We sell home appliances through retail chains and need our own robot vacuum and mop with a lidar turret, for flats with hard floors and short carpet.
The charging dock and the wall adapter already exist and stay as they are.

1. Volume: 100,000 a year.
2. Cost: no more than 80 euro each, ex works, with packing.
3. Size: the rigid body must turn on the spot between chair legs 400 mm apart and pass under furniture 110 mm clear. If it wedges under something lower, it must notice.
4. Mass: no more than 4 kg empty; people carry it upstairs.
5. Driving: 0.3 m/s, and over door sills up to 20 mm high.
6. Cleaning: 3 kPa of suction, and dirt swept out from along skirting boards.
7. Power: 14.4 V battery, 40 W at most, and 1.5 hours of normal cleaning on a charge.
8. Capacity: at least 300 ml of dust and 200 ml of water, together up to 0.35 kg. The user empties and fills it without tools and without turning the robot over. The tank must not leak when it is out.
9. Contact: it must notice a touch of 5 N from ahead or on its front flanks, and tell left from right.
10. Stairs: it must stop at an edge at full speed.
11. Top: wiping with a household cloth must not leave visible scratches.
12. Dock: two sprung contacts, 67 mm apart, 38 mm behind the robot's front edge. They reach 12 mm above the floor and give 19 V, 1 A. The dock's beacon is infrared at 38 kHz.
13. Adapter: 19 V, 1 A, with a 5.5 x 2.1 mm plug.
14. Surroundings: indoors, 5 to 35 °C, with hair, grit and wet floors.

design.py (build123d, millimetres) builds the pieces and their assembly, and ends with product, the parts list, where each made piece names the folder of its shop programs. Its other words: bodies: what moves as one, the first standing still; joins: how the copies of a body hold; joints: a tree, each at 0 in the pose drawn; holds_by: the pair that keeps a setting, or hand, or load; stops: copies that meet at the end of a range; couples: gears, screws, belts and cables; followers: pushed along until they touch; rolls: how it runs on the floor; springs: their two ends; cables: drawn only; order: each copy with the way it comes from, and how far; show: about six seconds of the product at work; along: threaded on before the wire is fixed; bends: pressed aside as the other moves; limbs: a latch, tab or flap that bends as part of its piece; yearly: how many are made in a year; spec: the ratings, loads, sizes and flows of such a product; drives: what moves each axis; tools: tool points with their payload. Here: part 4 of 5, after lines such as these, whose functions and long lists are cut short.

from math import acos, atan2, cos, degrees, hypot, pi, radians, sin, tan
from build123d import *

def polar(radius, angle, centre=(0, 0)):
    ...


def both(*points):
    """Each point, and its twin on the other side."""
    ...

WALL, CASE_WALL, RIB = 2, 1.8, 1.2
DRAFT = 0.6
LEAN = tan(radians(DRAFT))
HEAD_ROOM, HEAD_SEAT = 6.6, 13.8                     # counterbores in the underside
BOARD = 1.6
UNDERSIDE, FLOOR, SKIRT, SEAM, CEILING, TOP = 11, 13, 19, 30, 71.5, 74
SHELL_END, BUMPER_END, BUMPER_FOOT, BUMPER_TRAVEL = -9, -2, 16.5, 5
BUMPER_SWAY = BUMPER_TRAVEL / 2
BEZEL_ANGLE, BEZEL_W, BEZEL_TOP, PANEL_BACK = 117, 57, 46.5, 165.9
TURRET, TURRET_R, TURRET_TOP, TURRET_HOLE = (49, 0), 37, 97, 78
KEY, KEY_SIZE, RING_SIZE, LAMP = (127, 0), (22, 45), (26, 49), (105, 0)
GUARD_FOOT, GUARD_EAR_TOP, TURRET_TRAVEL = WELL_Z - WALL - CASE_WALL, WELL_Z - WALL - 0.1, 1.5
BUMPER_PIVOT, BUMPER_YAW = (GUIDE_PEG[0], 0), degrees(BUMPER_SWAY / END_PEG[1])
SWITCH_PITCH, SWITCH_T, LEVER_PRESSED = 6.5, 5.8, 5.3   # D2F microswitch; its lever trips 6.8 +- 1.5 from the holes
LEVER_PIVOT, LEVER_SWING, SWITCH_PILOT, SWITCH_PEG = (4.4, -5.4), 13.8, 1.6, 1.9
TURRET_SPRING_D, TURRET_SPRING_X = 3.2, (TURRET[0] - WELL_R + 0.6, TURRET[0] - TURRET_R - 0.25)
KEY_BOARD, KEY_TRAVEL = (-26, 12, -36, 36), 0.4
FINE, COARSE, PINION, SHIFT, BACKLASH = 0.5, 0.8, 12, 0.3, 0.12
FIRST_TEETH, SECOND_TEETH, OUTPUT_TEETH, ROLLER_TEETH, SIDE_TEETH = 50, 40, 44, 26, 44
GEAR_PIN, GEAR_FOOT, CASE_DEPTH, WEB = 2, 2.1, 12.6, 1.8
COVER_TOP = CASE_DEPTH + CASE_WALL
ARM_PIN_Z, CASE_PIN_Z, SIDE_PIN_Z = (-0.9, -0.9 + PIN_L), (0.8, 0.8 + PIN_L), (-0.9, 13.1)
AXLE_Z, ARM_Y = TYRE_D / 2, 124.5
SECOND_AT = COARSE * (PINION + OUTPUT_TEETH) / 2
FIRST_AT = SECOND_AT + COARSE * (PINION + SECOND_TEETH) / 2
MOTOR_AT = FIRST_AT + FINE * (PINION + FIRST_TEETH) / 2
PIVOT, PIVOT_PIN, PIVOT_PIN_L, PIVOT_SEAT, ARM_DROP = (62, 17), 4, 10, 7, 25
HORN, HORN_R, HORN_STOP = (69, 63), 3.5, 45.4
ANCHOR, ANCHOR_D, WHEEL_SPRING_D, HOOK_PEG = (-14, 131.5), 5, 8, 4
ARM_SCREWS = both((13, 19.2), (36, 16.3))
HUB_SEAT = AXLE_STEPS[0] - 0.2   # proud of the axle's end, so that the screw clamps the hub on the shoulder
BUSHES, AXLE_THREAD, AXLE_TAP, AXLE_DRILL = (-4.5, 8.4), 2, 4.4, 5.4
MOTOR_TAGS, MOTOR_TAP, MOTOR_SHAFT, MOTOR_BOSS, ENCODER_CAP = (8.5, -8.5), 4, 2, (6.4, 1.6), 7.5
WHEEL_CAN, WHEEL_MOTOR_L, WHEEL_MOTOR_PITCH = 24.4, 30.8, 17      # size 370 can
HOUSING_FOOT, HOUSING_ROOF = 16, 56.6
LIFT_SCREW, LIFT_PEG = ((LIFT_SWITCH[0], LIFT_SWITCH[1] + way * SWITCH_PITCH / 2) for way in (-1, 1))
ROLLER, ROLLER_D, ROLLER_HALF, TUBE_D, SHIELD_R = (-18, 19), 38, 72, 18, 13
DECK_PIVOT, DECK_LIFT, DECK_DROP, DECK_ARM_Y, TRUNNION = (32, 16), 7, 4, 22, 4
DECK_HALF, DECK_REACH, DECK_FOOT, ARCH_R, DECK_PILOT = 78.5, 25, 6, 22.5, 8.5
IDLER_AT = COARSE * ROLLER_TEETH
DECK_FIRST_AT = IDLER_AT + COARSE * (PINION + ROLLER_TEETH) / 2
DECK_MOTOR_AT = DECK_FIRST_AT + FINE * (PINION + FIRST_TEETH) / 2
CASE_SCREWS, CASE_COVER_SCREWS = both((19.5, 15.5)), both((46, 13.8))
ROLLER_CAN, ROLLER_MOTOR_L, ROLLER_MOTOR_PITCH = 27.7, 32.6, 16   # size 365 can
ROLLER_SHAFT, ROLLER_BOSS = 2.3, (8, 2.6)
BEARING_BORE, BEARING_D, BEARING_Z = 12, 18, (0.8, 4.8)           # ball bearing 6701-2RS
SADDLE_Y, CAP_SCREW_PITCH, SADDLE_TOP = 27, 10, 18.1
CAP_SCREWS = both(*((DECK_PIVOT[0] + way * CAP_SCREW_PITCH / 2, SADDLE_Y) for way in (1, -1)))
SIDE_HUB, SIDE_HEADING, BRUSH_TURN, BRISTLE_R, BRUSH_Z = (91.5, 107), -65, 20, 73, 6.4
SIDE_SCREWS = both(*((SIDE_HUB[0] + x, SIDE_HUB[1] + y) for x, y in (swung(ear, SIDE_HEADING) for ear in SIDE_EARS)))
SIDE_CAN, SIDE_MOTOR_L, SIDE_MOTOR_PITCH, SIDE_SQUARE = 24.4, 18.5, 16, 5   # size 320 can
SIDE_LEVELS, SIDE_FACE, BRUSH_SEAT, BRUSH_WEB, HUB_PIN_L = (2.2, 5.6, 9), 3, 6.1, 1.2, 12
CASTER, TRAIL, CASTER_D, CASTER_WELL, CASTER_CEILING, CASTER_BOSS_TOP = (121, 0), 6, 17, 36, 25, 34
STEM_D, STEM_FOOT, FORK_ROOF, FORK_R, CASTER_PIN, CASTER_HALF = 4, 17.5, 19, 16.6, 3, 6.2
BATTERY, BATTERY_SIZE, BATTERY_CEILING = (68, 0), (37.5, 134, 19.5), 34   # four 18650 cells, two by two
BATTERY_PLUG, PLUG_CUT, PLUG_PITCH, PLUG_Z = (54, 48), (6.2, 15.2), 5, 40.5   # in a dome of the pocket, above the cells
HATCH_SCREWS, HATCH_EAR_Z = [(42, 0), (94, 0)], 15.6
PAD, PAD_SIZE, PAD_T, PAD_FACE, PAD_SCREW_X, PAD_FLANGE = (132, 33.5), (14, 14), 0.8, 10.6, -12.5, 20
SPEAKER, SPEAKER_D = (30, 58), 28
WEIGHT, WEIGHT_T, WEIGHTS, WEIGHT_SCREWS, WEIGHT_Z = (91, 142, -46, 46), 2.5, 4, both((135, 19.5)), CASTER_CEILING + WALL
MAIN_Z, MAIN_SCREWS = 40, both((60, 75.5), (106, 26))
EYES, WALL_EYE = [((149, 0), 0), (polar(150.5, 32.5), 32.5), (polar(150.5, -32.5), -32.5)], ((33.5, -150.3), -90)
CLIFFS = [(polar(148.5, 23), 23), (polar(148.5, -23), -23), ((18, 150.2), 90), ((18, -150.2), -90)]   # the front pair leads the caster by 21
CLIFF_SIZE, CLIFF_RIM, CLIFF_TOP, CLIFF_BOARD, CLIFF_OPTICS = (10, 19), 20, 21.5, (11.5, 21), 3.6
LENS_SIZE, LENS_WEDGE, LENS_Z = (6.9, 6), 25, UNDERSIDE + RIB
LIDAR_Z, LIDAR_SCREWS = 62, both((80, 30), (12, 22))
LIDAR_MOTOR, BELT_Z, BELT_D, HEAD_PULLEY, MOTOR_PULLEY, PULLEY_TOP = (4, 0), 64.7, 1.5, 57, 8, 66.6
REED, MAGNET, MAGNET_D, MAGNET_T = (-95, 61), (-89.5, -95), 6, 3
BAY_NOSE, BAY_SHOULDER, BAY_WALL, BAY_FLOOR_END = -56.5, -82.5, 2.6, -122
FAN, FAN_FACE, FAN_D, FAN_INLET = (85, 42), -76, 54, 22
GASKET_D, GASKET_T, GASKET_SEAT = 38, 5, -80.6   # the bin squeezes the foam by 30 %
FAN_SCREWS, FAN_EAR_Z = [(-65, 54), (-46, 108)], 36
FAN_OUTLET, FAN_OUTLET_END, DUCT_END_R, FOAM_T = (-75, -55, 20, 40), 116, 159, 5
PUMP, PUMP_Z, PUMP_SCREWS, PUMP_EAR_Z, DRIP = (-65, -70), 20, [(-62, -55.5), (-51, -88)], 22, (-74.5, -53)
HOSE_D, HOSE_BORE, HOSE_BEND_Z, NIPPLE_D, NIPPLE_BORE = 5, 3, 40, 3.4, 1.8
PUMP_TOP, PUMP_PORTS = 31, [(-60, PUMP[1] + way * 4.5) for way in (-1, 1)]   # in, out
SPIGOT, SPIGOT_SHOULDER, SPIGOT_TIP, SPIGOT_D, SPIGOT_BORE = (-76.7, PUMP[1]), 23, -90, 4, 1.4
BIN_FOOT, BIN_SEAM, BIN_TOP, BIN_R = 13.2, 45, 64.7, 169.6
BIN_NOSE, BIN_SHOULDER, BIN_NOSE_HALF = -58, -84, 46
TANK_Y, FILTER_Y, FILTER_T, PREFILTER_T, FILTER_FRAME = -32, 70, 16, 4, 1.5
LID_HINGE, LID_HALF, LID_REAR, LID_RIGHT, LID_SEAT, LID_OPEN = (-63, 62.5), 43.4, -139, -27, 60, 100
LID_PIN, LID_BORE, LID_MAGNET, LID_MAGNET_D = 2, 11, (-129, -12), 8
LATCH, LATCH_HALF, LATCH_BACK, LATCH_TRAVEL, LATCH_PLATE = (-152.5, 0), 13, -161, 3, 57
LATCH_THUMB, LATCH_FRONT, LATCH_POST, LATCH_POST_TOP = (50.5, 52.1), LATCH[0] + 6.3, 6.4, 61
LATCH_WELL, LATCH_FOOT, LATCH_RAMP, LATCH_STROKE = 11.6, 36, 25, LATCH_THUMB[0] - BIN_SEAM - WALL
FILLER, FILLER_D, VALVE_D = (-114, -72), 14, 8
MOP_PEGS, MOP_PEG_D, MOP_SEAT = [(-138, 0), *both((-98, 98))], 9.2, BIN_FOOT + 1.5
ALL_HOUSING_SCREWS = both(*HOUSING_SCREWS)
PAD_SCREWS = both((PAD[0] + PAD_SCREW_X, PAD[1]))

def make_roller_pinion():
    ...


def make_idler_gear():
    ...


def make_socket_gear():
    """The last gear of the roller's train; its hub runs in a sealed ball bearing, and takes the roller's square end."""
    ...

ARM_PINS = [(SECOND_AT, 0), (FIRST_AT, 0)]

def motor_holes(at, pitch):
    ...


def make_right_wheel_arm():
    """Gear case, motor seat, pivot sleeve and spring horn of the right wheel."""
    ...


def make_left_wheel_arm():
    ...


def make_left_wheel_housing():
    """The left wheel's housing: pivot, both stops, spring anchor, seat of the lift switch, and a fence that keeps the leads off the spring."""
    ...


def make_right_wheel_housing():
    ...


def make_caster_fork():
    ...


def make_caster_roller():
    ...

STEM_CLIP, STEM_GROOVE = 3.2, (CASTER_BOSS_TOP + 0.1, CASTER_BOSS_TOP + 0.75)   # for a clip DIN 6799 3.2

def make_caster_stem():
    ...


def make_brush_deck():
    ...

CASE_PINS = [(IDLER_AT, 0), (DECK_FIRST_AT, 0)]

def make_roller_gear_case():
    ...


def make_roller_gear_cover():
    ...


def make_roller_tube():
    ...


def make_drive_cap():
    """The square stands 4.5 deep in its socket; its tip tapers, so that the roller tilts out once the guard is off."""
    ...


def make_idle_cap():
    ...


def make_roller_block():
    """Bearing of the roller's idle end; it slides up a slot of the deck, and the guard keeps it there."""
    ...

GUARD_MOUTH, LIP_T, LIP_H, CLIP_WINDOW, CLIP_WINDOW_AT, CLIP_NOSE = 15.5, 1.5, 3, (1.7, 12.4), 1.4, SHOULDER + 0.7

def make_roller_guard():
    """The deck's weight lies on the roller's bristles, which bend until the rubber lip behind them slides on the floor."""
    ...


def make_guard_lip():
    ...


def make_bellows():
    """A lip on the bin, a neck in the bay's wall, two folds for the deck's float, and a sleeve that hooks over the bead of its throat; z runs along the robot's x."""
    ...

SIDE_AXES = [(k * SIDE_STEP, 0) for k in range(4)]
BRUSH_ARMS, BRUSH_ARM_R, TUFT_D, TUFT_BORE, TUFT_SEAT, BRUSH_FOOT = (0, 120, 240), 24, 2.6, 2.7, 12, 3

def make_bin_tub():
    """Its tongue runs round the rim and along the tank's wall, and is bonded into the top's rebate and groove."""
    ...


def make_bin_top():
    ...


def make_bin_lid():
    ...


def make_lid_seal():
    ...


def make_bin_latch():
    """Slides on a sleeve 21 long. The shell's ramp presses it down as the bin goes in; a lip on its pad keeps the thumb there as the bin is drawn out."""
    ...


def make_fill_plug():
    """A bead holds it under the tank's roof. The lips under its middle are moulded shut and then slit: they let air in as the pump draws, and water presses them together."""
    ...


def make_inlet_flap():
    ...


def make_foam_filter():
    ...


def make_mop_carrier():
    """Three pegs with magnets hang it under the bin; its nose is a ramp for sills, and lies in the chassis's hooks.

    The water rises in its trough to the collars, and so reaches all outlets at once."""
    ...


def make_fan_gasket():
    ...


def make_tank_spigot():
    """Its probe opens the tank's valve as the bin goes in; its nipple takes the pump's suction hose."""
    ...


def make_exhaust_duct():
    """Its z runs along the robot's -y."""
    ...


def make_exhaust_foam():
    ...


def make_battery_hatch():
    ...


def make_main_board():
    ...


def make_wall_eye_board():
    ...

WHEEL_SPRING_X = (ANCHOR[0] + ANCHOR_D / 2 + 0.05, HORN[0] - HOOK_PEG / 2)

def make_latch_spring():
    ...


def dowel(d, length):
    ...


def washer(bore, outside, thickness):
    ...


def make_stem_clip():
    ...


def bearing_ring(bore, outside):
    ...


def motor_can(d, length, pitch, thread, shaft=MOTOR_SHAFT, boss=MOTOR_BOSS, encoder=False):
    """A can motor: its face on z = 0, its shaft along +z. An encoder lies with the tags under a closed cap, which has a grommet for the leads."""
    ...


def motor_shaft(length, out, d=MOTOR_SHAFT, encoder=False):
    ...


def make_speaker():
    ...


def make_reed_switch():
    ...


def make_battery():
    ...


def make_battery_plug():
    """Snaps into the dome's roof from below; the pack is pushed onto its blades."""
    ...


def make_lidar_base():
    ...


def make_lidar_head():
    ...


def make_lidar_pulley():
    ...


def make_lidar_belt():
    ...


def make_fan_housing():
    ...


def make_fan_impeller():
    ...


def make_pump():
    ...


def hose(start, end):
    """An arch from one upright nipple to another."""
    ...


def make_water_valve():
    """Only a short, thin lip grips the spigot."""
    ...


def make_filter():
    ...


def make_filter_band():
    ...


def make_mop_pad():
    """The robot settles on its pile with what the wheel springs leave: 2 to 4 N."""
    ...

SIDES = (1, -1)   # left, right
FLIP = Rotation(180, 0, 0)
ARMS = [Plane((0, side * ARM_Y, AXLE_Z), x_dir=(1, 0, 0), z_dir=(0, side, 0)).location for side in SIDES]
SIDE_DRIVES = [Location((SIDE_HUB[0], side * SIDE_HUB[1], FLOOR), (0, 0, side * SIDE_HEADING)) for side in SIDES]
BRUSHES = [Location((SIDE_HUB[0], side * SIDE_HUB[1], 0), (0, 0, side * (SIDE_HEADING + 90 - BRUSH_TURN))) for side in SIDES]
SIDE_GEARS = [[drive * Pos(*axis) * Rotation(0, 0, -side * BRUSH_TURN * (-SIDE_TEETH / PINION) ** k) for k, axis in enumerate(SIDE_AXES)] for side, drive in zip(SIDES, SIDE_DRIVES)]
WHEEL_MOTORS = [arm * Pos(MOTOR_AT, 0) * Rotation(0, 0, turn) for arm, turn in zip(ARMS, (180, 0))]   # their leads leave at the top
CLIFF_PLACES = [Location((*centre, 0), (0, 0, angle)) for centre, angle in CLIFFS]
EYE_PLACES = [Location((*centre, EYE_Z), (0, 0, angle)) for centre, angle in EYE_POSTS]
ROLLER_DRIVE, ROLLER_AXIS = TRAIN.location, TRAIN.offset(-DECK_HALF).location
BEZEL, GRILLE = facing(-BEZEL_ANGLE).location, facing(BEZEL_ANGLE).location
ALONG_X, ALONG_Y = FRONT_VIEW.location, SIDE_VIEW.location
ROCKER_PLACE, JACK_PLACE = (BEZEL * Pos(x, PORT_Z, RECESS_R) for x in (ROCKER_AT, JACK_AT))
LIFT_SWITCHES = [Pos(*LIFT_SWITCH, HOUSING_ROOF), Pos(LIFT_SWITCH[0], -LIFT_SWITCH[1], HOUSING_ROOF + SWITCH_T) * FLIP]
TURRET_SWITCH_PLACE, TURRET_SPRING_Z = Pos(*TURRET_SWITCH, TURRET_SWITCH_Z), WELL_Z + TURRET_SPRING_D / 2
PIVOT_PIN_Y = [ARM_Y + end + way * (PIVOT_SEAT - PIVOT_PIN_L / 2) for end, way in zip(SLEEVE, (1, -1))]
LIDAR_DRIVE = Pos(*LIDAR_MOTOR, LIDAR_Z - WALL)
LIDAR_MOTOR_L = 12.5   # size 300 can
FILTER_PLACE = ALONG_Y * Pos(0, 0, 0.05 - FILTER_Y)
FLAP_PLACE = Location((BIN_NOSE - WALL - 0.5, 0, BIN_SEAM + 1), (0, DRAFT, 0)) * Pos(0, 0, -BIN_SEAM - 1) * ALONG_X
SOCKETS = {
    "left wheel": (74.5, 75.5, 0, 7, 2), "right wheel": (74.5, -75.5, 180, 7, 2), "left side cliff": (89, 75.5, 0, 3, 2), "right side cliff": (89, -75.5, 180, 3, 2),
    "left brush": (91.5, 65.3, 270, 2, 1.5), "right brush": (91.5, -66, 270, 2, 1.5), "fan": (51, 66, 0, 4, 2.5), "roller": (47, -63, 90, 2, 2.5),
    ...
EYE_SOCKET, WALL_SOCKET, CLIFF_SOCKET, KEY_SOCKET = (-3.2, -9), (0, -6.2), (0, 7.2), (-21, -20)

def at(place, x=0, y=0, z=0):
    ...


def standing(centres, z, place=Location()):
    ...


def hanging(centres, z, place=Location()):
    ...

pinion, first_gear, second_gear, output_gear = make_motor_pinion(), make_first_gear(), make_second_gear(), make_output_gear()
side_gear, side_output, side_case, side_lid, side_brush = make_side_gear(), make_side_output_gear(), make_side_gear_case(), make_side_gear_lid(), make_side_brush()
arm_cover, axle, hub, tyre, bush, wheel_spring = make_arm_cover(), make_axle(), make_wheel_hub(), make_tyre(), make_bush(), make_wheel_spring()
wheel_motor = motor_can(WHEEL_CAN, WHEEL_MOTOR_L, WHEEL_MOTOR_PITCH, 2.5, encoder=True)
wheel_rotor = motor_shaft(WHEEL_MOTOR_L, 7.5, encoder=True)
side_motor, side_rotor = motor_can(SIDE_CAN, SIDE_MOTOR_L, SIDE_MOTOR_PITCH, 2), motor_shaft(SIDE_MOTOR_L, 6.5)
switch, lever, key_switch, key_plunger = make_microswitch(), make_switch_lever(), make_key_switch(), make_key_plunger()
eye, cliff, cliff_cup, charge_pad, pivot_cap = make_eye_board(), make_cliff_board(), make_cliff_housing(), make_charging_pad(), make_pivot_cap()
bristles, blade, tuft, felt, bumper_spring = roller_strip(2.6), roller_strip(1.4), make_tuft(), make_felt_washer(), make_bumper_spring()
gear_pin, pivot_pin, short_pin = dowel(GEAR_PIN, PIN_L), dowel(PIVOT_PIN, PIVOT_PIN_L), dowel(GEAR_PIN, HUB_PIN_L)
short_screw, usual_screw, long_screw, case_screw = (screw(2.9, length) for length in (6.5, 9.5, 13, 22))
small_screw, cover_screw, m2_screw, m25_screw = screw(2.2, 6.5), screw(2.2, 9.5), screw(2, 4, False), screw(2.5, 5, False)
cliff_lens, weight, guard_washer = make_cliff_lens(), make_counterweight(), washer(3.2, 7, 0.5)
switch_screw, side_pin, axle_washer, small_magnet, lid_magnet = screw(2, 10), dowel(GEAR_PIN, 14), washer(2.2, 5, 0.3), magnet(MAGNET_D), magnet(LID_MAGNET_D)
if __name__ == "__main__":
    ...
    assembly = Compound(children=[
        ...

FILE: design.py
        # Wheel modules
        Location() * make_left_wheel_housing(),  # Left wheel housing-1
        Location() * make_right_wheel_housing(),  # Right wheel housing-1
        *[p * usual_screw for p in hanging(ALL_HOUSING_SCREWS, HEAD_SEAT)],  # Housing screw
        Pos(0, 2 * ARM_Y, 0) * ARMS[1] * make_left_wheel_arm(),  # Left wheel arm-1
        ARMS[1] * make_right_wheel_arm(),  # Right wheel arm-1
        *[ALONG_Y * Pos(*PIVOT, -side * y - PIVOT_PIN_L / 2) * pivot_pin for side in SIDES for y in PIVOT_PIN_Y],  # Pivot pin
        *[arm * arm_cover for arm in ARMS],  # Arm cover
        *[p * cover_screw for arm in ARMS for p in standing(ARM_SCREWS, COVER_TOP, arm)],  # Arm screw
        *[arm * Pos(0, 0, z) * bush for arm in ARMS for z in BUSHES],  # Axle bush
        *[p * gear_pin for arm in ARMS for p in standing(ARM_PINS, ARM_PIN_Z[0], arm)],  # Arm pin
        *[p * wheel_motor for p in WHEEL_MOTORS],  # Wheel motor
        *[p * wheel_rotor for p in WHEEL_MOTORS],  # Wheel motor rotor
        *[p * m25_screw for arm in ARMS for p in standing(motor_holes(MOTOR_AT, WHEEL_MOTOR_PITCH), CASE_WALL, arm)],  # Wheel motor screw
        *[arm * Pos(MOTOR_AT, 0, 2.9) * pinion for arm in ARMS],  # Motor pinion
        *[arm * Pos(FIRST_AT, 0) * first_gear for arm in ARMS],  # First gear
        *[arm * Pos(SECOND_AT, 0) * second_gear for arm in ARMS],  # Second gear
        *[arm * output_gear for arm in ARMS],  # Output gear
        *[arm * axle for arm in ARMS],  # Axle
        *[arm * hub for arm in ARMS],  # Wheel hub
        *[arm * tyre for arm in ARMS],  # Tyre
        *[arm * Pos(0, 0, HUB_SEAT - 0.3) * axle_washer for arm in ARMS],  # Axle washer
        *[arm * Pos(0, 0, HUB_SEAT - 0.3) * FLIP * m2_screw for arm in ARMS],  # Axle screw
        *[ALONG_X * Pos(side * ANCHOR[1], HORN[1], WHEEL_SPRING_X[0]) * wheel_spring for side in SIDES],  # Wheel spring
        *[p * switch for p in LIFT_SWITCHES],  # Lift switch
        *[p * lever for p in LIFT_SWITCHES],  # Lift switch lever
        *[p * switch_screw for p in standing(both(LIFT_SCREW), HOUSING_ROOF + SWITCH_T)],  # Lift switch screw
        # Caster
        Location((*CASTER, 0)) * make_caster_fork(),  # Caster fork-1
        Location((*CASTER, 0)) * make_caster_stem(),  # Caster stem-1
        Location((*CASTER, STEM_GROOVE[0] + 0.02)) * make_stem_clip(),  # Stem clip-1
        ALONG_Y * Pos(CASTER[0] - TRAIL, CASTER_D / 2) * make_caster_roller(),  # Caster roller-1
        ALONG_Y * Pos(CASTER[0] - TRAIL, CASTER_D / 2, -10) * dowel(CASTER_PIN, 20),  # Caster pin-1
        # Brush deck
        Location() * make_brush_deck(),  # Brush deck-1
        *[p * pivot_cap for p in standing(both((DECK_PIVOT[0], SADDLE_Y)), SADDLE_TOP)],  # Pivot cap
        *[p * small_screw for p in standing(CAP_SCREWS, SADDLE_TOP + WALL)],  # Cap screw
        ROLLER_DRIVE * make_roller_gear_case(),  # Roller gear case-1
        ROLLER_DRIVE * make_roller_gear_cover(),  # Roller gear cover-1
        *[p * case_screw for p in standing(CASE_SCREWS, COVER_TOP, ROLLER_DRIVE)],  # Case screw
        *[p * cover_screw for p in standing(CASE_COVER_SCREWS, COVER_TOP, ROLLER_DRIVE)],  # Cover screw
        *[p * gear_pin for p in standing(CASE_PINS, CASE_PIN_Z[0], ROLLER_DRIVE)],  # Case pin
        ROLLER_DRIVE * Pos(0, 0, CASE_PIN_Z[1] - 8) * dowel(GEAR_PIN, 8),  # Socket pin-1
        ROLLER_DRIVE * Pos(DECK_MOTOR_AT, 0) * motor_can(ROLLER_CAN, ROLLER_MOTOR_L, ROLLER_MOTOR_PITCH, 2.5, ROLLER_SHAFT, ROLLER_BOSS),  # Roller motor-1
        ROLLER_DRIVE * Pos(DECK_MOTOR_AT, 0) * motor_shaft(ROLLER_MOTOR_L, 7.5, ROLLER_SHAFT),  # Roller motor rotor-1
        *[p * m25_screw for p in standing(motor_holes(DECK_MOTOR_AT, ROLLER_MOTOR_PITCH), CASE_WALL, ROLLER_DRIVE)],  # Roller motor screw
        ROLLER_DRIVE * Pos(DECK_MOTOR_AT, 0, 2.9) * make_roller_pinion(),  # Roller pinion-1
        ROLLER_DRIVE * Pos(0, 0, BEARING_Z[0]) * bearing_ring(BEARING_BORE + 1.9, BEARING_D),  # Bearing outer ring-1
        ROLLER_DRIVE * Pos(0, 0, BEARING_Z[0]) * bearing_ring(BEARING_BORE, BEARING_BORE + 1.8),  # Bearing inner ring-1
        ROLLER_DRIVE * Pos(DECK_FIRST_AT, 0) * first_gear,  # First gear-3
        ROLLER_DRIVE * Pos(IDLER_AT, 0) * make_idler_gear(),  # Idler gear-1
        ROLLER_DRIVE * make_socket_gear(),  # Socket gear-1
        ROLLER_AXIS * make_roller_tube(),  # Roller tube-1
        ROLLER_AXIS * Pos(0, 0, ROLLER_HALF) * make_drive_cap(),  # Drive cap-1
        ROLLER_AXIS * Pos(0, 0, -ROLLER_HALF) * FLIP * make_idle_cap(),  # Idle cap-1
        ROLLER_AXIS * Pos(0, 0, -ROLLER_HALF - 7) * dowel(3, 12),  # Roller pin-1
        *[ROLLER_AXIS * Rotation(0, 0, a) * bristles for a in (0, 180)],  # Bristle strip
        *[ROLLER_AXIS * Rotation(0, 0, a) * blade for a in (90, 270)],  # Rubber blade
        Plane((ROLLER[0], ROLLER_HALF + 2.7, ROLLER[1]), x_dir=(-1, 0, 0), z_dir=(0, 1, 0)).location * make_roller_block(),  # Roller block-1
        Location() * make_roller_guard(),  # Roller guard-1
        ALONG_X * Pos(0, DECK_FOOT - WALL - LIP_H / 2, ROLLER[0] - GUARD_MOUTH - LIP_T - 0.5) * make_guard_lip(),  # Guard lip-1
        ALONG_X * make_bellows(),  # Bellows-1
        # Side brushes
        *[drive * side_case for drive in SIDE_DRIVES],  # Side gear case
        *[drive * side_lid for drive in SIDE_DRIVES],  # Side gear lid
        *[p * long_screw for p in standing(SIDE_SCREWS, FLOOR + COVER_TOP)],  # Side drive screw
        *[p * side_pin for drive in SIDE_DRIVES for p in standing(SIDE_AXES[1:3], SIDE_PIN_Z[0], drive)],  # Side pin
        *[drive * Pos(0, 0, SIDE_PIN_Z[1] - HUB_PIN_L) * short_pin for drive in SIDE_DRIVES],  # Hub pin
        *[drive * Pos(*SIDE_AXES[3], COVER_TOP) * FLIP * side_motor for drive in SIDE_DRIVES],  # Side motor
        *[drive * Pos(*SIDE_AXES[3], COVER_TOP) * FLIP * side_rotor for drive in SIDE_DRIVES],  # Side motor rotor
        *[p * m2_screw for drive in SIDE_DRIVES for p in hanging(motor_holes(SIDE_AXES[3][0], SIDE_MOTOR_PITCH), CASE_DEPTH, drive)],  # Side motor screw
        *[train[3] * Pos(0, 0, CASE_DEPTH - 0.3) * FLIP * pinion for train in SIDE_GEARS],  # Motor pinion
        *[train[k + 1] * Pos(0, 0, SIDE_LEVELS[k]) * side_gear for train in SIDE_GEARS for k in (0, 1)],  # Side gear
        *[train[0] * side_output for train in SIDE_GEARS],  # Side output gear
        *[p * felt for p in standing(both(SIDE_HUB), UNDERSIDE - 2.1)],  # Felt washer
        *[brush * side_brush for brush in BRUSHES],  # Side brush
        *[brush * Rotation(0, 0, a) * tuft for brush in BRUSHES for a in BRUSH_ARMS],  # Bristle tuft
        *[p * small_screw for p in hanging(both(SIDE_HUB), BRUSH_SEAT - BRUSH_WEB)],  # Brush screw
        # Lidar
        Location((*TURRET, 0)) * make_lidar_base(),  # Lidar base-1
        Location((*TURRET, 0)) * make_lidar_head(),  # Lidar head-1
        LIDAR_DRIVE * motor_can(SIDE_CAN, LIDAR_MOTOR_L, SIDE_MOTOR_PITCH, 2),  # Lidar motor-1
        LIDAR_DRIVE * motor_shaft(LIDAR_MOTOR_L, 6.8),  # Lidar motor rotor-1
        *[p * m2_screw for p in standing(motor_holes(LIDAR_MOTOR[0], SIDE_MOTOR_PITCH), LIDAR_Z)],  # Lidar motor screw
        Location((*LIDAR_MOTOR, 0)) * make_lidar_pulley(),  # Lidar pulley-1
        Location((0, 0, BELT_Z)) * make_lidar_belt(),  # Lidar belt-1
        *[p * usual_screw for p in hanging(LIDAR_SCREWS, LIDAR_Z - WALL)],  # Lidar screw
        # Air and water
        Location() * make_fan_housing(),  # Fan housing-1
        ALONG_X * Pos(*FAN, FAN_FACE) * make_fan_impeller(),  # Fan impeller-1
        *[p * usual_screw for p in standing(FAN_SCREWS, FAN_EAR_Z + WALL)],  # Fan screw
        ALONG_X * Pos(*FAN, GASKET_SEAT - GASKET_T) * make_fan_gasket(),  # Fan gasket-1
        ALONG_Y * make_exhaust_duct(),  # Exhaust duct-1
        GRILLE * Pos(0, 0, DUCT_END_R) * make_exhaust_foam(),  # Exhaust foam-1
        Location() * make_pump(),  # Water pump-1
        *[p * usual_screw for p in standing(PUMP_SCREWS, PUMP_EAR_Z + WALL)],  # Pump screw
        Location() * make_tank_spigot(),  # Tank spigot-1
        Location() * hose((*SPIGOT, SPIGOT_SHOULDER), (*PUMP_PORTS[0], PUMP_TOP)),  # Suction hose-1
        Location() * hose((*PUMP_PORTS[1], PUMP_TOP), (*DRIP, FLOOR)),  # Drip hose-1
        # Bin and mop
        Location() * make_bin_tub(),  # Bin tub-1
        Location() * make_bin_top(),  # Bin top-1
        Location() * make_bin_lid(),  # Bin lid-1
        Location((0, 0, LID_SEAT)) * make_lid_seal(),  # Lid seal-1
        *[ALONG_Y * Pos(*LID_HINGE, side * -(BIN_NOSE_HALF - 6.3) - 6) * short_pin for side in SIDES],  # Lid pin
        Location() * make_bin_latch(),  # Bin latch-1
        Location((*LATCH, LATCH_FOOT)) * make_latch_spring(),  # Latch spring-1
        Location((*LATCH, LATCH_POST_TOP)) * washer(3.2, 9, 0.8),  # Latch washer-1
        Location((*LATCH, LATCH_POST_TOP + 0.8)) * usual_screw,  # Latch screw-1
        Location((*FILLER, BIN_TOP - WALL)) * make_fill_plug(),  # Fill plug-1
        ALONG_X * Pos(PUMP[1], PUMP_Z, BIN_SHOULDER - 0.25) * make_water_valve(),  # Water valve-1
        FLAP_PLACE * make_inlet_flap(),  # Inlet flap-1
        FILTER_PLACE * make_filter(),  # Pleated filter-1
        FILTER_PLACE * make_filter_band(),  # Filter band-1
        FILTER_PLACE * Pos(0, 0, FILTER_T - PREFILTER_T) * make_foam_filter(),  # Foam filter-1
        Location((*MAGNET, BIN_TOP - MAGNET_T)) * small_magnet,  # Bin magnet-1
        *[Location((*LID_MAGNET, z)) * lid_magnet for z in (LID_SEAT - MAGNET_T, LID_SEAT)],  # Lid magnet
        *[p * small_magnet for z in (MOP_SEAT, MOP_SEAT - MAGNET_T) for p in standing(MOP_PEGS, z)],  # Mop magnet
        Location() * make_mop_carrier(),  # Mop carrier-1
        Location() * make_mop_pad(),  # Mop pad-1
        # Electrics
        Location((*BATTERY, FLOOR)) * make_battery(),  # Battery-1
        Location((*BATTERY_PLUG, PLUG_Z)) * FLIP * make_battery_plug(),  # Battery plug-1
        Location() * make_battery_hatch(),  # Battery hatch-1
        *[p * usual_screw for p in hanging(HATCH_SCREWS, HEAD_SEAT)],  # Hatch screw
        *[p * charge_pad for p in standing(both(PAD), PAD_FACE)],  # Charging pad
        *[p * short_screw for p in standing(PAD_SCREWS, PAD_FLANGE)],  # Pad screw
        *[Pos(0, 0, WEIGHT_Z + k * WEIGHT_T) * weight for k in range(WEIGHTS)],  # Counterweight
        *[p * case_screw for p in standing(WEIGHT_SCREWS, WEIGHT_Z + WEIGHTS * WEIGHT_T)],  # Weight screw
        Location((0, 0, MAIN_Z)) * make_main_board(),  # Main board-1
        *[p * usual_screw for p in standing(MAIN_SCREWS, MAIN_Z + BOARD)],  # Board screw
        *[p * eye for p in EYE_PLACES[:-1]],  # Eye board
        EYE_PLACES[-1] * make_wall_eye_board(),  # Wall eye board-1
        *[p * Pos(0, 0, BOARD) * usual_screw for p in EYE_PLACES],  # Eye screw
        *[p * cliff_cup for p in CLIFF_PLACES],  # Cliff housing
        *[p * Rotation(0, 0, turn) * Pos(0, RIB / 2 + 0.2, LENS_Z) * cliff_lens for p in CLIFF_PLACES for turn in (0, 180)],  # Cliff lens
        *[p * Pos(0, 0, CLIFF_TOP + BOARD) * FLIP * cliff for p in CLIFF_PLACES],  # Cliff board
        Location((*SPEAKER, FLOOR)) * make_speaker(),  # Speaker-1
        Location((BAY_SHOULDER + BAY_WALL - (REED[1] - FLOOR + 1) * LEAN, *REED), (0, -DRAFT, 0)) * ALONG_X * make_reed_switch(),  # Reed switch-1
    ])


# ======================================================================== The product
UP, DOWN, FORE, AFT, LEFT, RIGHT = [0, 0, 1], [0, 0, -1], [1, 0, 0], [-1, 0, 0], [0, 1, 0], [0, -1, 0]
WHITE, BLACK, SMOKE, NATURAL = "#efe9dd plastic", "#18181a plastic", "#34373a plastic", "#e8e4d4 plastic"


def made(material, finish, **more):
    return {"material": material, "finish": finish, **more}


def bought(name, material=None, finish=None, grams=None, **more):
    return {"bought": name, **{k: v for k, v in (("material", material), ("finish", finish), ("grams", grams)) if v}, **more}


def motor(name, grams, pitch, thread):
    """The can with its tapped holes and all that is inside it, and the shaft."""
    holes_in_face = [{"male": False, "d": thread, "pitch": {2: 0.4, 2.5: 0.45}[thread], "from": [x, y, 0], "to": [x, y, -MOTOR_TAP]} for x, y in both((0, pitch / 2))]
    name += ", knurled shaft"
    return bought(name, "steel", "zinc steel", grams, threads=holes_in_face), bought(name, "steel", "steel")


def many(piece, *numbers):
    return [f"{piece}-{k}" for k in numbers]


def first(piece, count):
    return many(piece, *range(1, count + 1))


def share(piece, count, k):
    """The copies that belong to the k-th of several like groups."""
    return many(piece, *range((k - 1) * count + 1, k * count + 1))


def put(copies, way=None, travel=30, **more):
    return {"put": [copies] if isinstance(copies, str) else copies, **({"from": list(way), "travel": travel} if way else {}), **more}


def group(name, *steps):
    return {"group": name, "steps": list(steps)}


def hinge(name, on, point, axis, span=None, **more):
    return {"name": name, "type": "hinge", "on": on, "moves": name, "at": list(point), "axis": list(axis), **({"range": span} if span else {}), **more}


def slide(name, on, point, axis, span, **more):
    return {**hinge(name, on, point, axis, span, **more), "type": "slide"}


def mesh(follows, drive, ratio, *between):
    return {"follows": follows, "drive": drive, "ratio": -ratio, "between": list(between)}


def lead(d, colour, *corners, start="frame"):
    """A cable through corners, each rounded to a little over three diameters."""
    points = [Vector(c) for c in corners]
    ways = [(b - a).normalized() for a, b in zip(points, points[1:])]
    through = [(points[0], ways[0])]
    for corner, before, after in zip(points[1:], ways, ways[1:]):
        run = max(3.2 * d * tan(radians(before.get_angle(after)) / 2), 1)
        through += [(corner - before * run, before), (corner + after * run, after)]
    through.append((points[-1], ways[-1]))
    return {"d": d, "finish": f"{colour} rubber", "through": [[start if k == 0 else "frame", [round(v, 2) for v in p], [round(v, 3) for v in w]] for k, (p, w) in enumerate(through)]}


def row(middle, count, pitch, angle=0):
    """Terminals in a level line."""
    return [(*polar(pitch * (k - (count - 1) / 2), angle, middle), middle[2]) for k in range(count)]


def loom(d, colours, terminals, height, socket, *via, out=None, pin=1, start="frame"):
    """A wire from each terminal, out and up to the height, side by side past the corners, and down into the socket's pins from that one on."""
    x, y, turn, count, pitch = SOCKETS[socket]
    pins, wires = row((x, y, MAIN_Z + BOARD), count, pitch, turn)[pin - 1:], []
    for k, (colour, terminal, end) in enumerate(zip(colours.split(), terminals, pins)):
        step = 0.7 * d * (k - (len(terminals) - 1) / 2)
        corners = [Vector(terminal)] + ([Vector(terminal) + out] if out else [])
        if abs(corners[-1].Z - height) > 3:
            corners.append((corners[-1].X, corners[-1].Y, height + step))
        wires.append(lead(d, colour, *corners, *((u + step, v + step, height + step) for u, v in via), (*end[:2], height + step), end, start=start))
    return wires


def eye_pins(k):
    return row(at(EYE_PLACES[k], *EYE_SOCKET, BOARD), 5, 1.5, EYES[k][1] + 90)


def cliff_pins(k):
    return row(at(CLIFF_PLACES[k] * Pos(0, 0, CLIFF_TOP + BOARD) * FLIP, *CLIFF_SOCKET), 3, 1.5, CLIFFS[k][1])


def switch_tags(centre, side, z):
    """Common and normally open."""
    return row((centre[0] - 5, side * (centre[1] - 2.54), z), 2, 5.08, 90)


ROUND_THE_WHEEL = [(62, 141), (79, 137), (79, 100)]
SIGNAL, MOTOR_WIRE, POWER, PACK_WIRE = 0.9, 1.2, 1.5, 2.3   # wires: 28, 24, 22 and 16 AWG
SENSOR, EYE = "red yellow black", "red yellow black orange white"
LIDAR, FAN_UNIT = "lidar module, 360 deg triangulating, 5 V 2 W", "brushless suction motor 14.4 V 24 W, 30000 rpm, with scroll fan for 3 kPa and driver"
MICROSWITCH, TACT, ROCKER = "microswitch D2F-01L with hinge lever", "tactile switch 6 x 6 x 5", "snap-in rocker switch KCD11, 24 V 6 A"
FILTER, BEARING = "pleated filter cassette H11, 56 x 38 x 16, with foam band and pull tab", "sealed ball bearing 6701-2RS, 12 x 18 x 4"
pieces = {
    "Chassis": made("ABS", BLACK), "Top shell": made("ABS", WHITE), "Turret guard": made("PC-ABS", "#b9b4a8 paint"), "Turret cap": made("aluminium 5052-H32", "aluminium"),
    "Light ring": made("PC", "#f6f6f6 plastic"), "Key": made("ABS", "#dcdcd4 plastic"), "Switch bezel": made("ABS", BLACK), "Exhaust grille": made("ABS", BLACK),
    "Bumper": made("ABS", WHITE), "Bumper window": made("PC", "#101014 plastic"), "Bumper rubber": made("rubber EPDM", "black rubber"), "Bumper strip": made("ABS", BLACK),
    "Left wheel housing": made("ABS", BLACK), "Right wheel housing": made("ABS", BLACK), "Left wheel arm": made("PA6-GF30", "dark grey plastic"),
    "Right wheel arm": made("PA6-GF30", "dark grey plastic"), "Arm cover": made("ABS", "dark grey plastic"), "Wheel hub": made("ABS", "grey plastic"),
    "Tyre": made("rubber NR", "black rubber"), "Axle": made("cold-heading steel C10C", "nickel"),
    "Motor pinion": made("acetal (POM)", "white plastic"), "Roller pinion": made("acetal (POM)", "white plastic"), "First gear": made("PA6", NATURAL), "Second gear": made("acetal (POM)", "white plastic"),
    "Output gear": made("PA6", NATURAL), "Idler gear": made("acetal (POM)", "white plastic"), "Socket gear": made("PA6", NATURAL),
    "Side gear": made("acetal (POM)", "white plastic"), "Side output gear": made("PA6", NATURAL),
    "Caster fork": made("acetal (POM)", BLACK), "Caster roller": made("PA6", "white plastic"), "Caster stem": made("cold-heading steel C10C", "nickel"),
    "Brush deck": made("PA6-GF30", "dark grey plastic"), "Pivot cap": made("acetal (POM)", "white plastic"), "Roller gear case": made("acetal (POM)", "dark grey plastic"),

    "Roller gear cover": made("ABS", "dark grey plastic"), "Roller tube": made("ABS", "grey plastic"), "Drive cap": made("ABS", "grey plastic"), "Idle cap": made("ABS", "grey plastic"),
    "Roller block": made("acetal (POM)", "white plastic"), "Roller guard": made("ABS", "grey plastic"), "Guard lip": made("rubber EPDM", "black rubber"),
    "Bellows": made("silicone", "black rubber"), "Side gear case": made("acetal (POM)", "dark grey plastic"), "Side gear lid": made("ABS", "dark grey plastic"),
    "Side brush": made("PA6", BLACK), "Felt washer": made("felt", "grey felt"), "Lidar pulley": made("acetal (POM)", BLACK),
    "Fan gasket": made("foam", "black foam"), "Exhaust duct": made("rubber EPDM", "dark grey rubber"), "Exhaust foam": made("foam", "black foam"),
    "Bin tub": made("PC", SMOKE), "Bin top": made("PC", SMOKE), "Bin lid": made("PC", SMOKE), "Lid seal": made("foam", "black foam"), "Bin latch": made("acetal (POM)", BLACK),
    "Fill plug": made("silicone", "black rubber"), "Tank spigot": made("ABS", BLACK), "Inlet flap": made("rubber EPDM", "black rubber"),
    "Foam filter": made("foam", "black foam"), "Mop carrier": made("ABS", BLACK), "Battery hatch": made("ABS", BLACK), "Charging pad": made("brass C260", "nickel"),
    "Cliff housing": made("ABS", BLACK), "Cliff lens": made("PC", "#2a1014 plastic"), "Counterweight": made("galvanised steel DX51D", "zinc steel"),
    "Main board": made("FR4", "green plastic"), "Key board": made("FR4", "green plastic"),
    "Eye board": made("FR4", "green plastic"), "Wall eye board": made("FR4", "green plastic"), "Cliff board": made("FR4", "green plastic"),
    "Wheel spring": made("spring steel", "steel"), "Bumper spring": made("spring steel", "steel"), "Turret spring": made("spring steel", "steel"),
    "Latch spring": made("stainless steel 304", "stainless steel")}
for name, piece in pieces.items():
    piece["folder"] = name.lower().replace(" ", "_")
for standard, names in {
        "TAPPING 2.9x6.5": ["Pad screw"], "TAPPING 2.9x13": ["Shell screw", "Side drive screw"], "TAPPING 2.9x22": ["Case screw", "Weight screw"],
        "TAPPING 2.9x9.5": ["Key board screw", "Housing screw", "Lidar screw", "Fan screw", "Pump screw", "Latch screw", "Hatch screw", "Board screw", "Eye screw"],
        "TAPPING 2.2x6.5": ["Strip screw", "Cap screw", "Guard screw", "Brush screw"], "TAPPING 2.2x9.5": ["Arm screw", "Cover screw"],
        "TAPPING 2x10": ["Bumper switch screw", "Lift switch screw", "Turret switch screw"],
        "ISO7045 M2.5x5": ["Wheel motor screw", "Roller motor screw"], "ISO7045 M2x4": ["Side motor screw", "Lidar motor screw", "Axle screw"],   # with a patch of thread lock
        "ISO2338 2x16": ["Arm pin", "Case pin"], "ISO2338 2x14": ["Side pin"], "DIN6799 3.2": ["Stem clip"], "ISO7089 M2": ["Axle washer"], "ISO7089 M3": ["Guard washer"],
        "MAGNET 6x3": ["Bin magnet", "Mop magnet"], "MAGNET 8x3": ["Lid magnet"]}.items():
    pieces.update({name: bought(standard) for name in names})
for name, size in {"Socket pin": "2 x 8", "Hub pin": "2 x 12", "Lid pin": "2 x 12", "Roller pin": "3 x 12", "Caster pin": "3 x 20", "Pivot pin": "4 x 10"}.items():
    pieces[name] = bought(f"knurled pin {size}, plain where it bears", "stainless steel", "stainless steel")   # pins that no blind hole shuts in
for name, unit in {"Wheel motor": motor("DC motor RK-370, 12 V 5 W, with Hall encoder under a closed end cap", 56, WHEEL_MOTOR_PITCH, 2.5),
                   "Roller motor": motor("DC motor RS-365, 12 V 10 W", 62, ROLLER_MOTOR_PITCH, 2.5),
                   "Side motor": motor("DC motor RF-320, 12 V 1 W", 30, SIDE_MOTOR_PITCH, 2),
                   "Lidar motor": motor("DC motor RF-300, 5 V 0.3 W", 22, SIDE_MOTOR_PITCH, 2)}.items():
    pieces[name], pieces[name + " rotor"] = unit
pieces.update({
    "Glass": bought("toughened glass 312 x 3, cut to drawing, printed white on the back but for the lamp", "glass", "#d3d6d0 paint", 529),
    "Axle bush": bought("sintered bronze bush 5 x 8 x 4, ISO 2795", "bronze", "bronze", 0.8),
    "Bearing outer ring": bought(BEARING, "steel", "steel", 1.9), "Bearing inner ring": bought(BEARING, "steel", "steel", 1.2),
    "Lidar base": bought(LIDAR, "PC-ABS", BLACK, 80), "Lidar head": bought(LIDAR, "PC-ABS", "#08080a plastic", 75),
    "Lidar belt": bought("round belt, 65 outside x 1.5", "rubber", "black rubber", 0.5),
    "Fan housing": bought(FAN_UNIT, "PBT-GF30", "light grey plastic", 80), "Fan impeller": bought(FAN_UNIT, "PBT-GF30", BLACK, 35),
    "Water pump": bought("diaphragm water pump 5 V 0.5 W", "PP", "white plastic", 28),
    "Battery": bought("lithium-ion pack 4S1P 18650, 14.4 V 2600 mAh 10 A, with protection board, thermistor and blade socket", "PVC", "blue plastic", 205),
    "Battery plug": bought("snap-in battery connector, 3 blades, 24 V 10 A", "PA6", BLACK, 1),
    "Suction hose": bought("silicone hose 3 x 5, 53 long", "silicone", "white rubber", 0.8, tube=HOSE_D),
    "Drip hose": bought("silicone hose 3 x 5, 66 long", "silicone", "white rubber", 1, tube=HOSE_D),
    "Water valve": bought("self-closing silicone slit valve for an 8 mm hole", "silicone", "grey rubber", 0.3),
    "Latch washer": bought("large washer M3, ISO 7093", "stainless steel", "stainless steel", 0.3),
    "Power switch": bought(ROCKER, "PA6", BLACK, 2), "Rocker": bought(ROCKER, "PA6", "#202028 plastic", 0.5),
    "Charging jack": bought("snap-in DC jack 5.5 x 2.1, square, 24 V 2 A", "PBT-GF30", BLACK, 2),
    "Key switch": bought(TACT, "PA6", BLACK, 0.2), "Key plunger": bought(TACT, "PA6", BLACK, 0.05),
    "Bumper switch": bought(MICROSWITCH, "PBT-GF30", BLACK, 0.5), "Bumper switch lever": bought(MICROSWITCH, "stainless steel", "stainless steel", 0.1),
    "Lift switch": bought(MICROSWITCH, "PBT-GF30", BLACK, 0.5), "Lift switch lever": bought(MICROSWITCH, "stainless steel", "stainless steel", 0.1),
    "Turret switch": bought(MICROSWITCH, "PBT-GF30", BLACK, 0.5), "Turret switch lever": bought(MICROSWITCH, "stainless steel", "stainless steel", 0.1),
    "Speaker": bought("loudspeaker 28 mm, 8 ohm 1 W", "steel", "blackened steel", 7), "Reed switch": bought("reed switch, moulded, 14 x 4", "PBT-GF30", BLACK, 0.5),
    "Pleated filter": bought(FILTER, "paper", "white paper", 8), "Filter band": bought(FILTER, "foam", "black foam", 0.2),
    "Mop pad": bought("microfibre mop pad, 4 thick, with hook-and-loop tape", "fabric", "light grey fabric", 22),
    "Bristle tuft": bought("nylon bristle tuft 2.6 x 60", "PA6", "#3a3c38 plastic", 0.4),
    "Bristle strip": bought("nylon strip brush, 10 high, cut to length", "PA6", BLACK, 3),
    "Rubber blade": bought("rubber wiper profile, 10 high, cut to length", "rubber", "orange rubber", 2.5)})

bodies = {
    "frame": ["Chassis-1"],
    "bumper": ["Bumper-1", "Bumper window-1", "Bumper rubber-1", "Bumper strip-1", *first("Strip screw", 6)],
    "key": ["Key-1"], "rocker": ["Rocker-1"], "turret": ["Turret guard-1", "Turret cap-1"], "turret lever": ["Turret switch lever-1"],
    "caster swivel": ["Caster fork-1", "Caster stem-1", "Stem clip-1", "Caster pin-1"], "caster roller": ["Caster roller-1"],
    "deck": ["Brush deck-1", "Roller gear case-1", "Roller gear cover-1", "Roller motor-1", "Socket pin-1", "Bearing outer ring-1", "Roller block-1", "Roller guard-1", "Guard lip-1",
             *first("Case screw", 2), *first("Cover screw", 2), *first("Case pin", 2), *first("Roller motor screw", 2)],
    "roller": ["Roller tube-1", "Drive cap-1", "Idle cap-1", "Roller pin-1", "Socket gear-1", "Bearing inner ring-1", *first("Bristle strip", 2), *first("Rubber blade", 2)],
    "roller idler": ["Idler gear-1"], "roller first gear": ["First gear-3"], "roller rotor": ["Roller motor rotor-1", "Roller pinion-1"],
    "lidar": ["Lidar head-1"], "lidar rotor": ["Lidar motor rotor-1", "Lidar pulley-1"], "fan": ["Fan impeller-1"],
    "bin": ["Bin tub-1", "Bin top-1", "Lid seal-1", *first("Lid pin", 2), "Latch washer-1", "Latch screw-1", "Latch spring-1", "Fill plug-1", "Water valve-1", "Inlet flap-1",
            "Pleated filter-1", "Filter band-1", "Foam filter-1", "Bin magnet-1", "Lid magnet-1", *first("Mop magnet", 6), "Mop carrier-1", "Mop pad-1"],
    "bin lid": ["Bin lid-1", "Lid magnet-2"], "bin latch": ["Bin latch-1"]}
joints = [
    # A hit from ahead slides the bumper back onto both switches. A hit on a flank swings it about its nose: that end comes back, and trips its own switch only
    {**slide("bumper", "frame", (*BUMPER_PIVOT, SEAM), AFT, {"slide": [0, BUMPER_TRAVEL], "turn": [-BUMPER_YAW, BUMPER_YAW]}, after={"bumper.slide": BUMPER_SWAY}),
     "type": "turn-slide", "about": UP},
    slide("turret", "frame", (*TURRET, GUARD_FOOT), AFT, [0, TURRET_TRAVEL]),
    hinge("turret lever", "frame", at(TURRET_SWITCH_PLACE, *LEVER_PIVOT, 3), UP, [0, LEVER_SWING]),
    slide("key", "frame", (*KEY, CEILING), DOWN, [-KEY_TRAVEL, KEY_TRAVEL], holds_by="hand"),   # its switches' springs carry it, and a finger tips it onto one
    hinge("rocker", "frame", at(ROCKER_PLACE), [*polar(1, 90 - BEZEL_ANGLE), 0], [0, 24], holds_by=["Rocker-1", "Power switch-1"]),
    hinge("caster swivel", "frame", (*CASTER, CASTER_CEILING), UP),
    hinge("caster roller", "caster swivel", (CASTER[0] - TRAIL, 0, CASTER_D / 2), LEFT),
    hinge("deck", "frame", (DECK_PIVOT[0], 0, DECK_PIVOT[1]), LEFT, [-DECK_DROP, DECK_LIFT], holds_by="load", lifted=True),
    *(hinge(name, "deck", at(ROLLER_DRIVE, x, 0, 6), LEFT) for name, x in (("roller", 0), ("roller idler", IDLER_AT), ("roller first gear", DECK_FIRST_AT), ("roller rotor", DECK_MOTOR_AT))),
    hinge("lidar", "frame", (*TURRET, BELT_Z), UP), hinge("lidar rotor", "frame", (*LIDAR_MOTOR, BELT_Z), UP),
    hinge("fan", "frame", (FAN_FACE + 22, *FAN), FORE),
    slide("bin", "frame", (BIN_SHOULDER, 0, BIN_FOOT), AFT, [0, 130], comes_out=True, after={"bin latch": LATCH_TRAVEL}),
    slide("bin latch", "bin", (*LATCH, LATCH_PLATE), DOWN, [0, LATCH_STROKE]),
    # Two magnets keep the lid shut with about 9 N until a finger lifts it; open, it has no stay
    hinge("bin lid", "bin", (LID_HINGE[0], 0, LID_HINGE[1]), LEFT, [0, LID_OPEN], holds_by="hand", after={"bin latch": LATCH_TRAVEL, "bin": 130})]
couples = [
    mesh("roller idler", "roller", 1, "Idler gear-1", "Socket gear-1"), mesh("roller first gear", "roller idler", ROLLER_TEETH / PINION, "First gear-3", "Idler gear-1"),
    mesh("roller rotor", "roller first gear", FIRST_TEETH / PINION, "Roller pinion-1", "First gear-3"),
    {"follows": "lidar rotor", "drive": "lidar", "between": ["Lidar pulley-1", "Lidar head-1"], "belt": "Lidar belt-1"}]
drives = [
    {"joint": "roller", "by": ["Roller motor-1", "Roller motor rotor-1"], "rated": 0.05, "peak": 0.075, "speed": 6000},
    {"joint": "lidar", "by": ["Lidar motor-1", "Lidar motor rotor-1"], "rated": 0.002, "peak": 0.006, "speed": 1800},
    {"joint": "fan", "by": ["Fan housing-1", "Fan impeller-1"], "rated": 0.0055, "peak": 0.01, "speed": 180000}]   # the wheel's tip runs at 71 m/s: 6 kPa without losses
joins = [
    ["Glass-1", "Top shell-1", "glue"], ["Turret cap-1", "Turret guard-1", "glue"], ["Light ring-1", "Top shell-1", "glue"],
    ["Power switch-1", "Switch bezel-1", "snap"], ["Charging jack-1", "Switch bezel-1", "snap"], ["Battery plug-1", "Chassis-1", "snap"],
    ["Bumper window-1", "Bumper-1", "glue"], ["Bumper rubber-1", "Bumper-1", "glue"],
    ["Caster stem-1", "Caster fork-1", "press"], ["Caster pin-1", "Caster fork-1", "press"], ["Stem clip-1", "Caster stem-1", "snap"],
    *([pin, "Roller gear cover-1", "press"] for pin in ("Socket pin-1", *first("Case pin", 2))), ["Roller pinion-1", "Roller motor rotor-1", "press"],
    ["Bearing outer ring-1", "Roller gear case-1", "press"], ["Socket gear-1", "Bearing inner ring-1", "press"],
    ["Drive cap-1", "Roller tube-1", "glue"], ["Idle cap-1", "Roller tube-1", "glue"], ["Roller pin-1", "Idle cap-1", "press"],
    *([strip, "Roller tube-1", "glue"] for strip in first("Bristle strip", 2) + first("Rubber blade", 2)),
    ["Roller guard-1", "Brush deck-1", "snap"], ["Guard lip-1", "Roller guard-1", "glue"], ["Bellows-1", "Chassis-1", "snap"],
    ["Lidar pulley-1", "Lidar motor rotor-1", "press"], ["Fan gasket-1", "Fan housing-1", "glue"], ["Exhaust duct-1", "Fan housing-1", "press"], ["Exhaust foam-1", "Exhaust duct-1", "glue"],
    ["Bin top-1", "Bin tub-1", "glue"], ["Lid seal-1", "Bin top-1", "glue"], *([pin, "Bin top-1", "press"] for pin in first("Lid pin", 2)),
    ["Fill plug-1", "Bin top-1", "snap"], ["Water valve-1", "Bin tub-1", "snap"], ["Inlet flap-1", "Bin tub-1", "glue"], ["Bin magnet-1", "Bin top-1", "glue"],
    ["Lid magnet-1", "Bin top-1", "glue"], ["Lid magnet-2", "Bin lid-1", "glue"], ["Tank spigot-1", "Chassis-1", "glue"],
    ["Suction hose-1", "Tank spigot-1", "press"], ["Suction hose-1", "Water pump-1", "press"], ["Drip hose-1", "Water pump-1", "press"], ["Drip hose-1", "Chassis-1", "press"],
    ["Foam filter-1", "Pleated filter-1", "press"], ["Filter band-1", "Bin tub-1", "press"],
    *(join for upper, lower in zip(share("Mop magnet", 3, 1), share("Mop magnet", 3, 2))
      for join in ([upper, "Bin tub-1", "glue"], [lower, "Mop carrier-1", "glue"], [lower, upper, "magnet"])),
    ["Mop pad-1", "Mop carrier-1", "glue"],   # only the hook tape is glued; the pad peels off it for washing
    *([cup, "Chassis-1", "glue"] for cup in first("Cliff housing", 4)), *([board, cup, "glue"] for board, cup in zip(first("Cliff board", 4), first("Cliff housing", 4))),
    *([lens, f"Cliff housing-{k}", "glue"] for k in (1, 2, 3, 4) for lens in share("Cliff lens", 2, k)),
    ["Speaker-1", "Chassis-1", "glue"], ["Reed switch-1", "Chassis-1", "glue"]]
stops = [
    *({"joint": "bumper.slide", "at": end, "between": ["Bumper strip-1", "Chassis-1"]} for end in (0, BUMPER_TRAVEL)),
    *({"joint": "turret", "at": end, "between": ["Turret guard-1", "Top shell-1"]} for end in (0, TURRET_TRAVEL)),
    {"joint": "deck", "at": -DECK_DROP, "between": ["Brush deck-1", "Chassis-1"]}, {"joint": "deck", "at": DECK_LIFT, "between": ["Brush deck-1", "Top shell-1"]},
    {"joint": "bin latch", "at": 0, "between": ["Bin latch-1", "Latch washer-1"]}, {"joint": "bin latch", "at": LATCH_STROKE, "between": ["Bin latch-1", "Bin top-1"]},
    {"joint": "key", "at": -KEY_TRAVEL, "between": ["Key-1", "Top shell-1"]}, {"joint": "key", "at": KEY_TRAVEL, "between": ["Key-1", "Key board-1"]},
    {"joint": "bin lid", "at": 0, "between": ["Lid magnet-2", "Lid magnet-1"]}]
springs = [{"copy": "Latch spring-1", "from": ["bin", [*LATCH, LATCH_FOOT]], "to": ["bin latch", [*LATCH, LATCH_PLATE]]},
           {"copy": "Turret spring-1", "from": ["frame", [TURRET_SPRING_X[0], 0, TURRET_SPRING_Z]], "to": ["turret", [TURRET_SPRING_X[1], 0, TURRET_SPRING_Z]]}]
bends = [["Bellows-1", "Brush deck-1"], ["Bellows-1", "Bin tub-1"]]   # its sleeve hooks over the throat's bead and moves with the deck
followers, modules, cables = [{"joint": "turret lever", "between": ["Turret switch lever-1", "Turret guard-1"], "toward": -1}], [], []
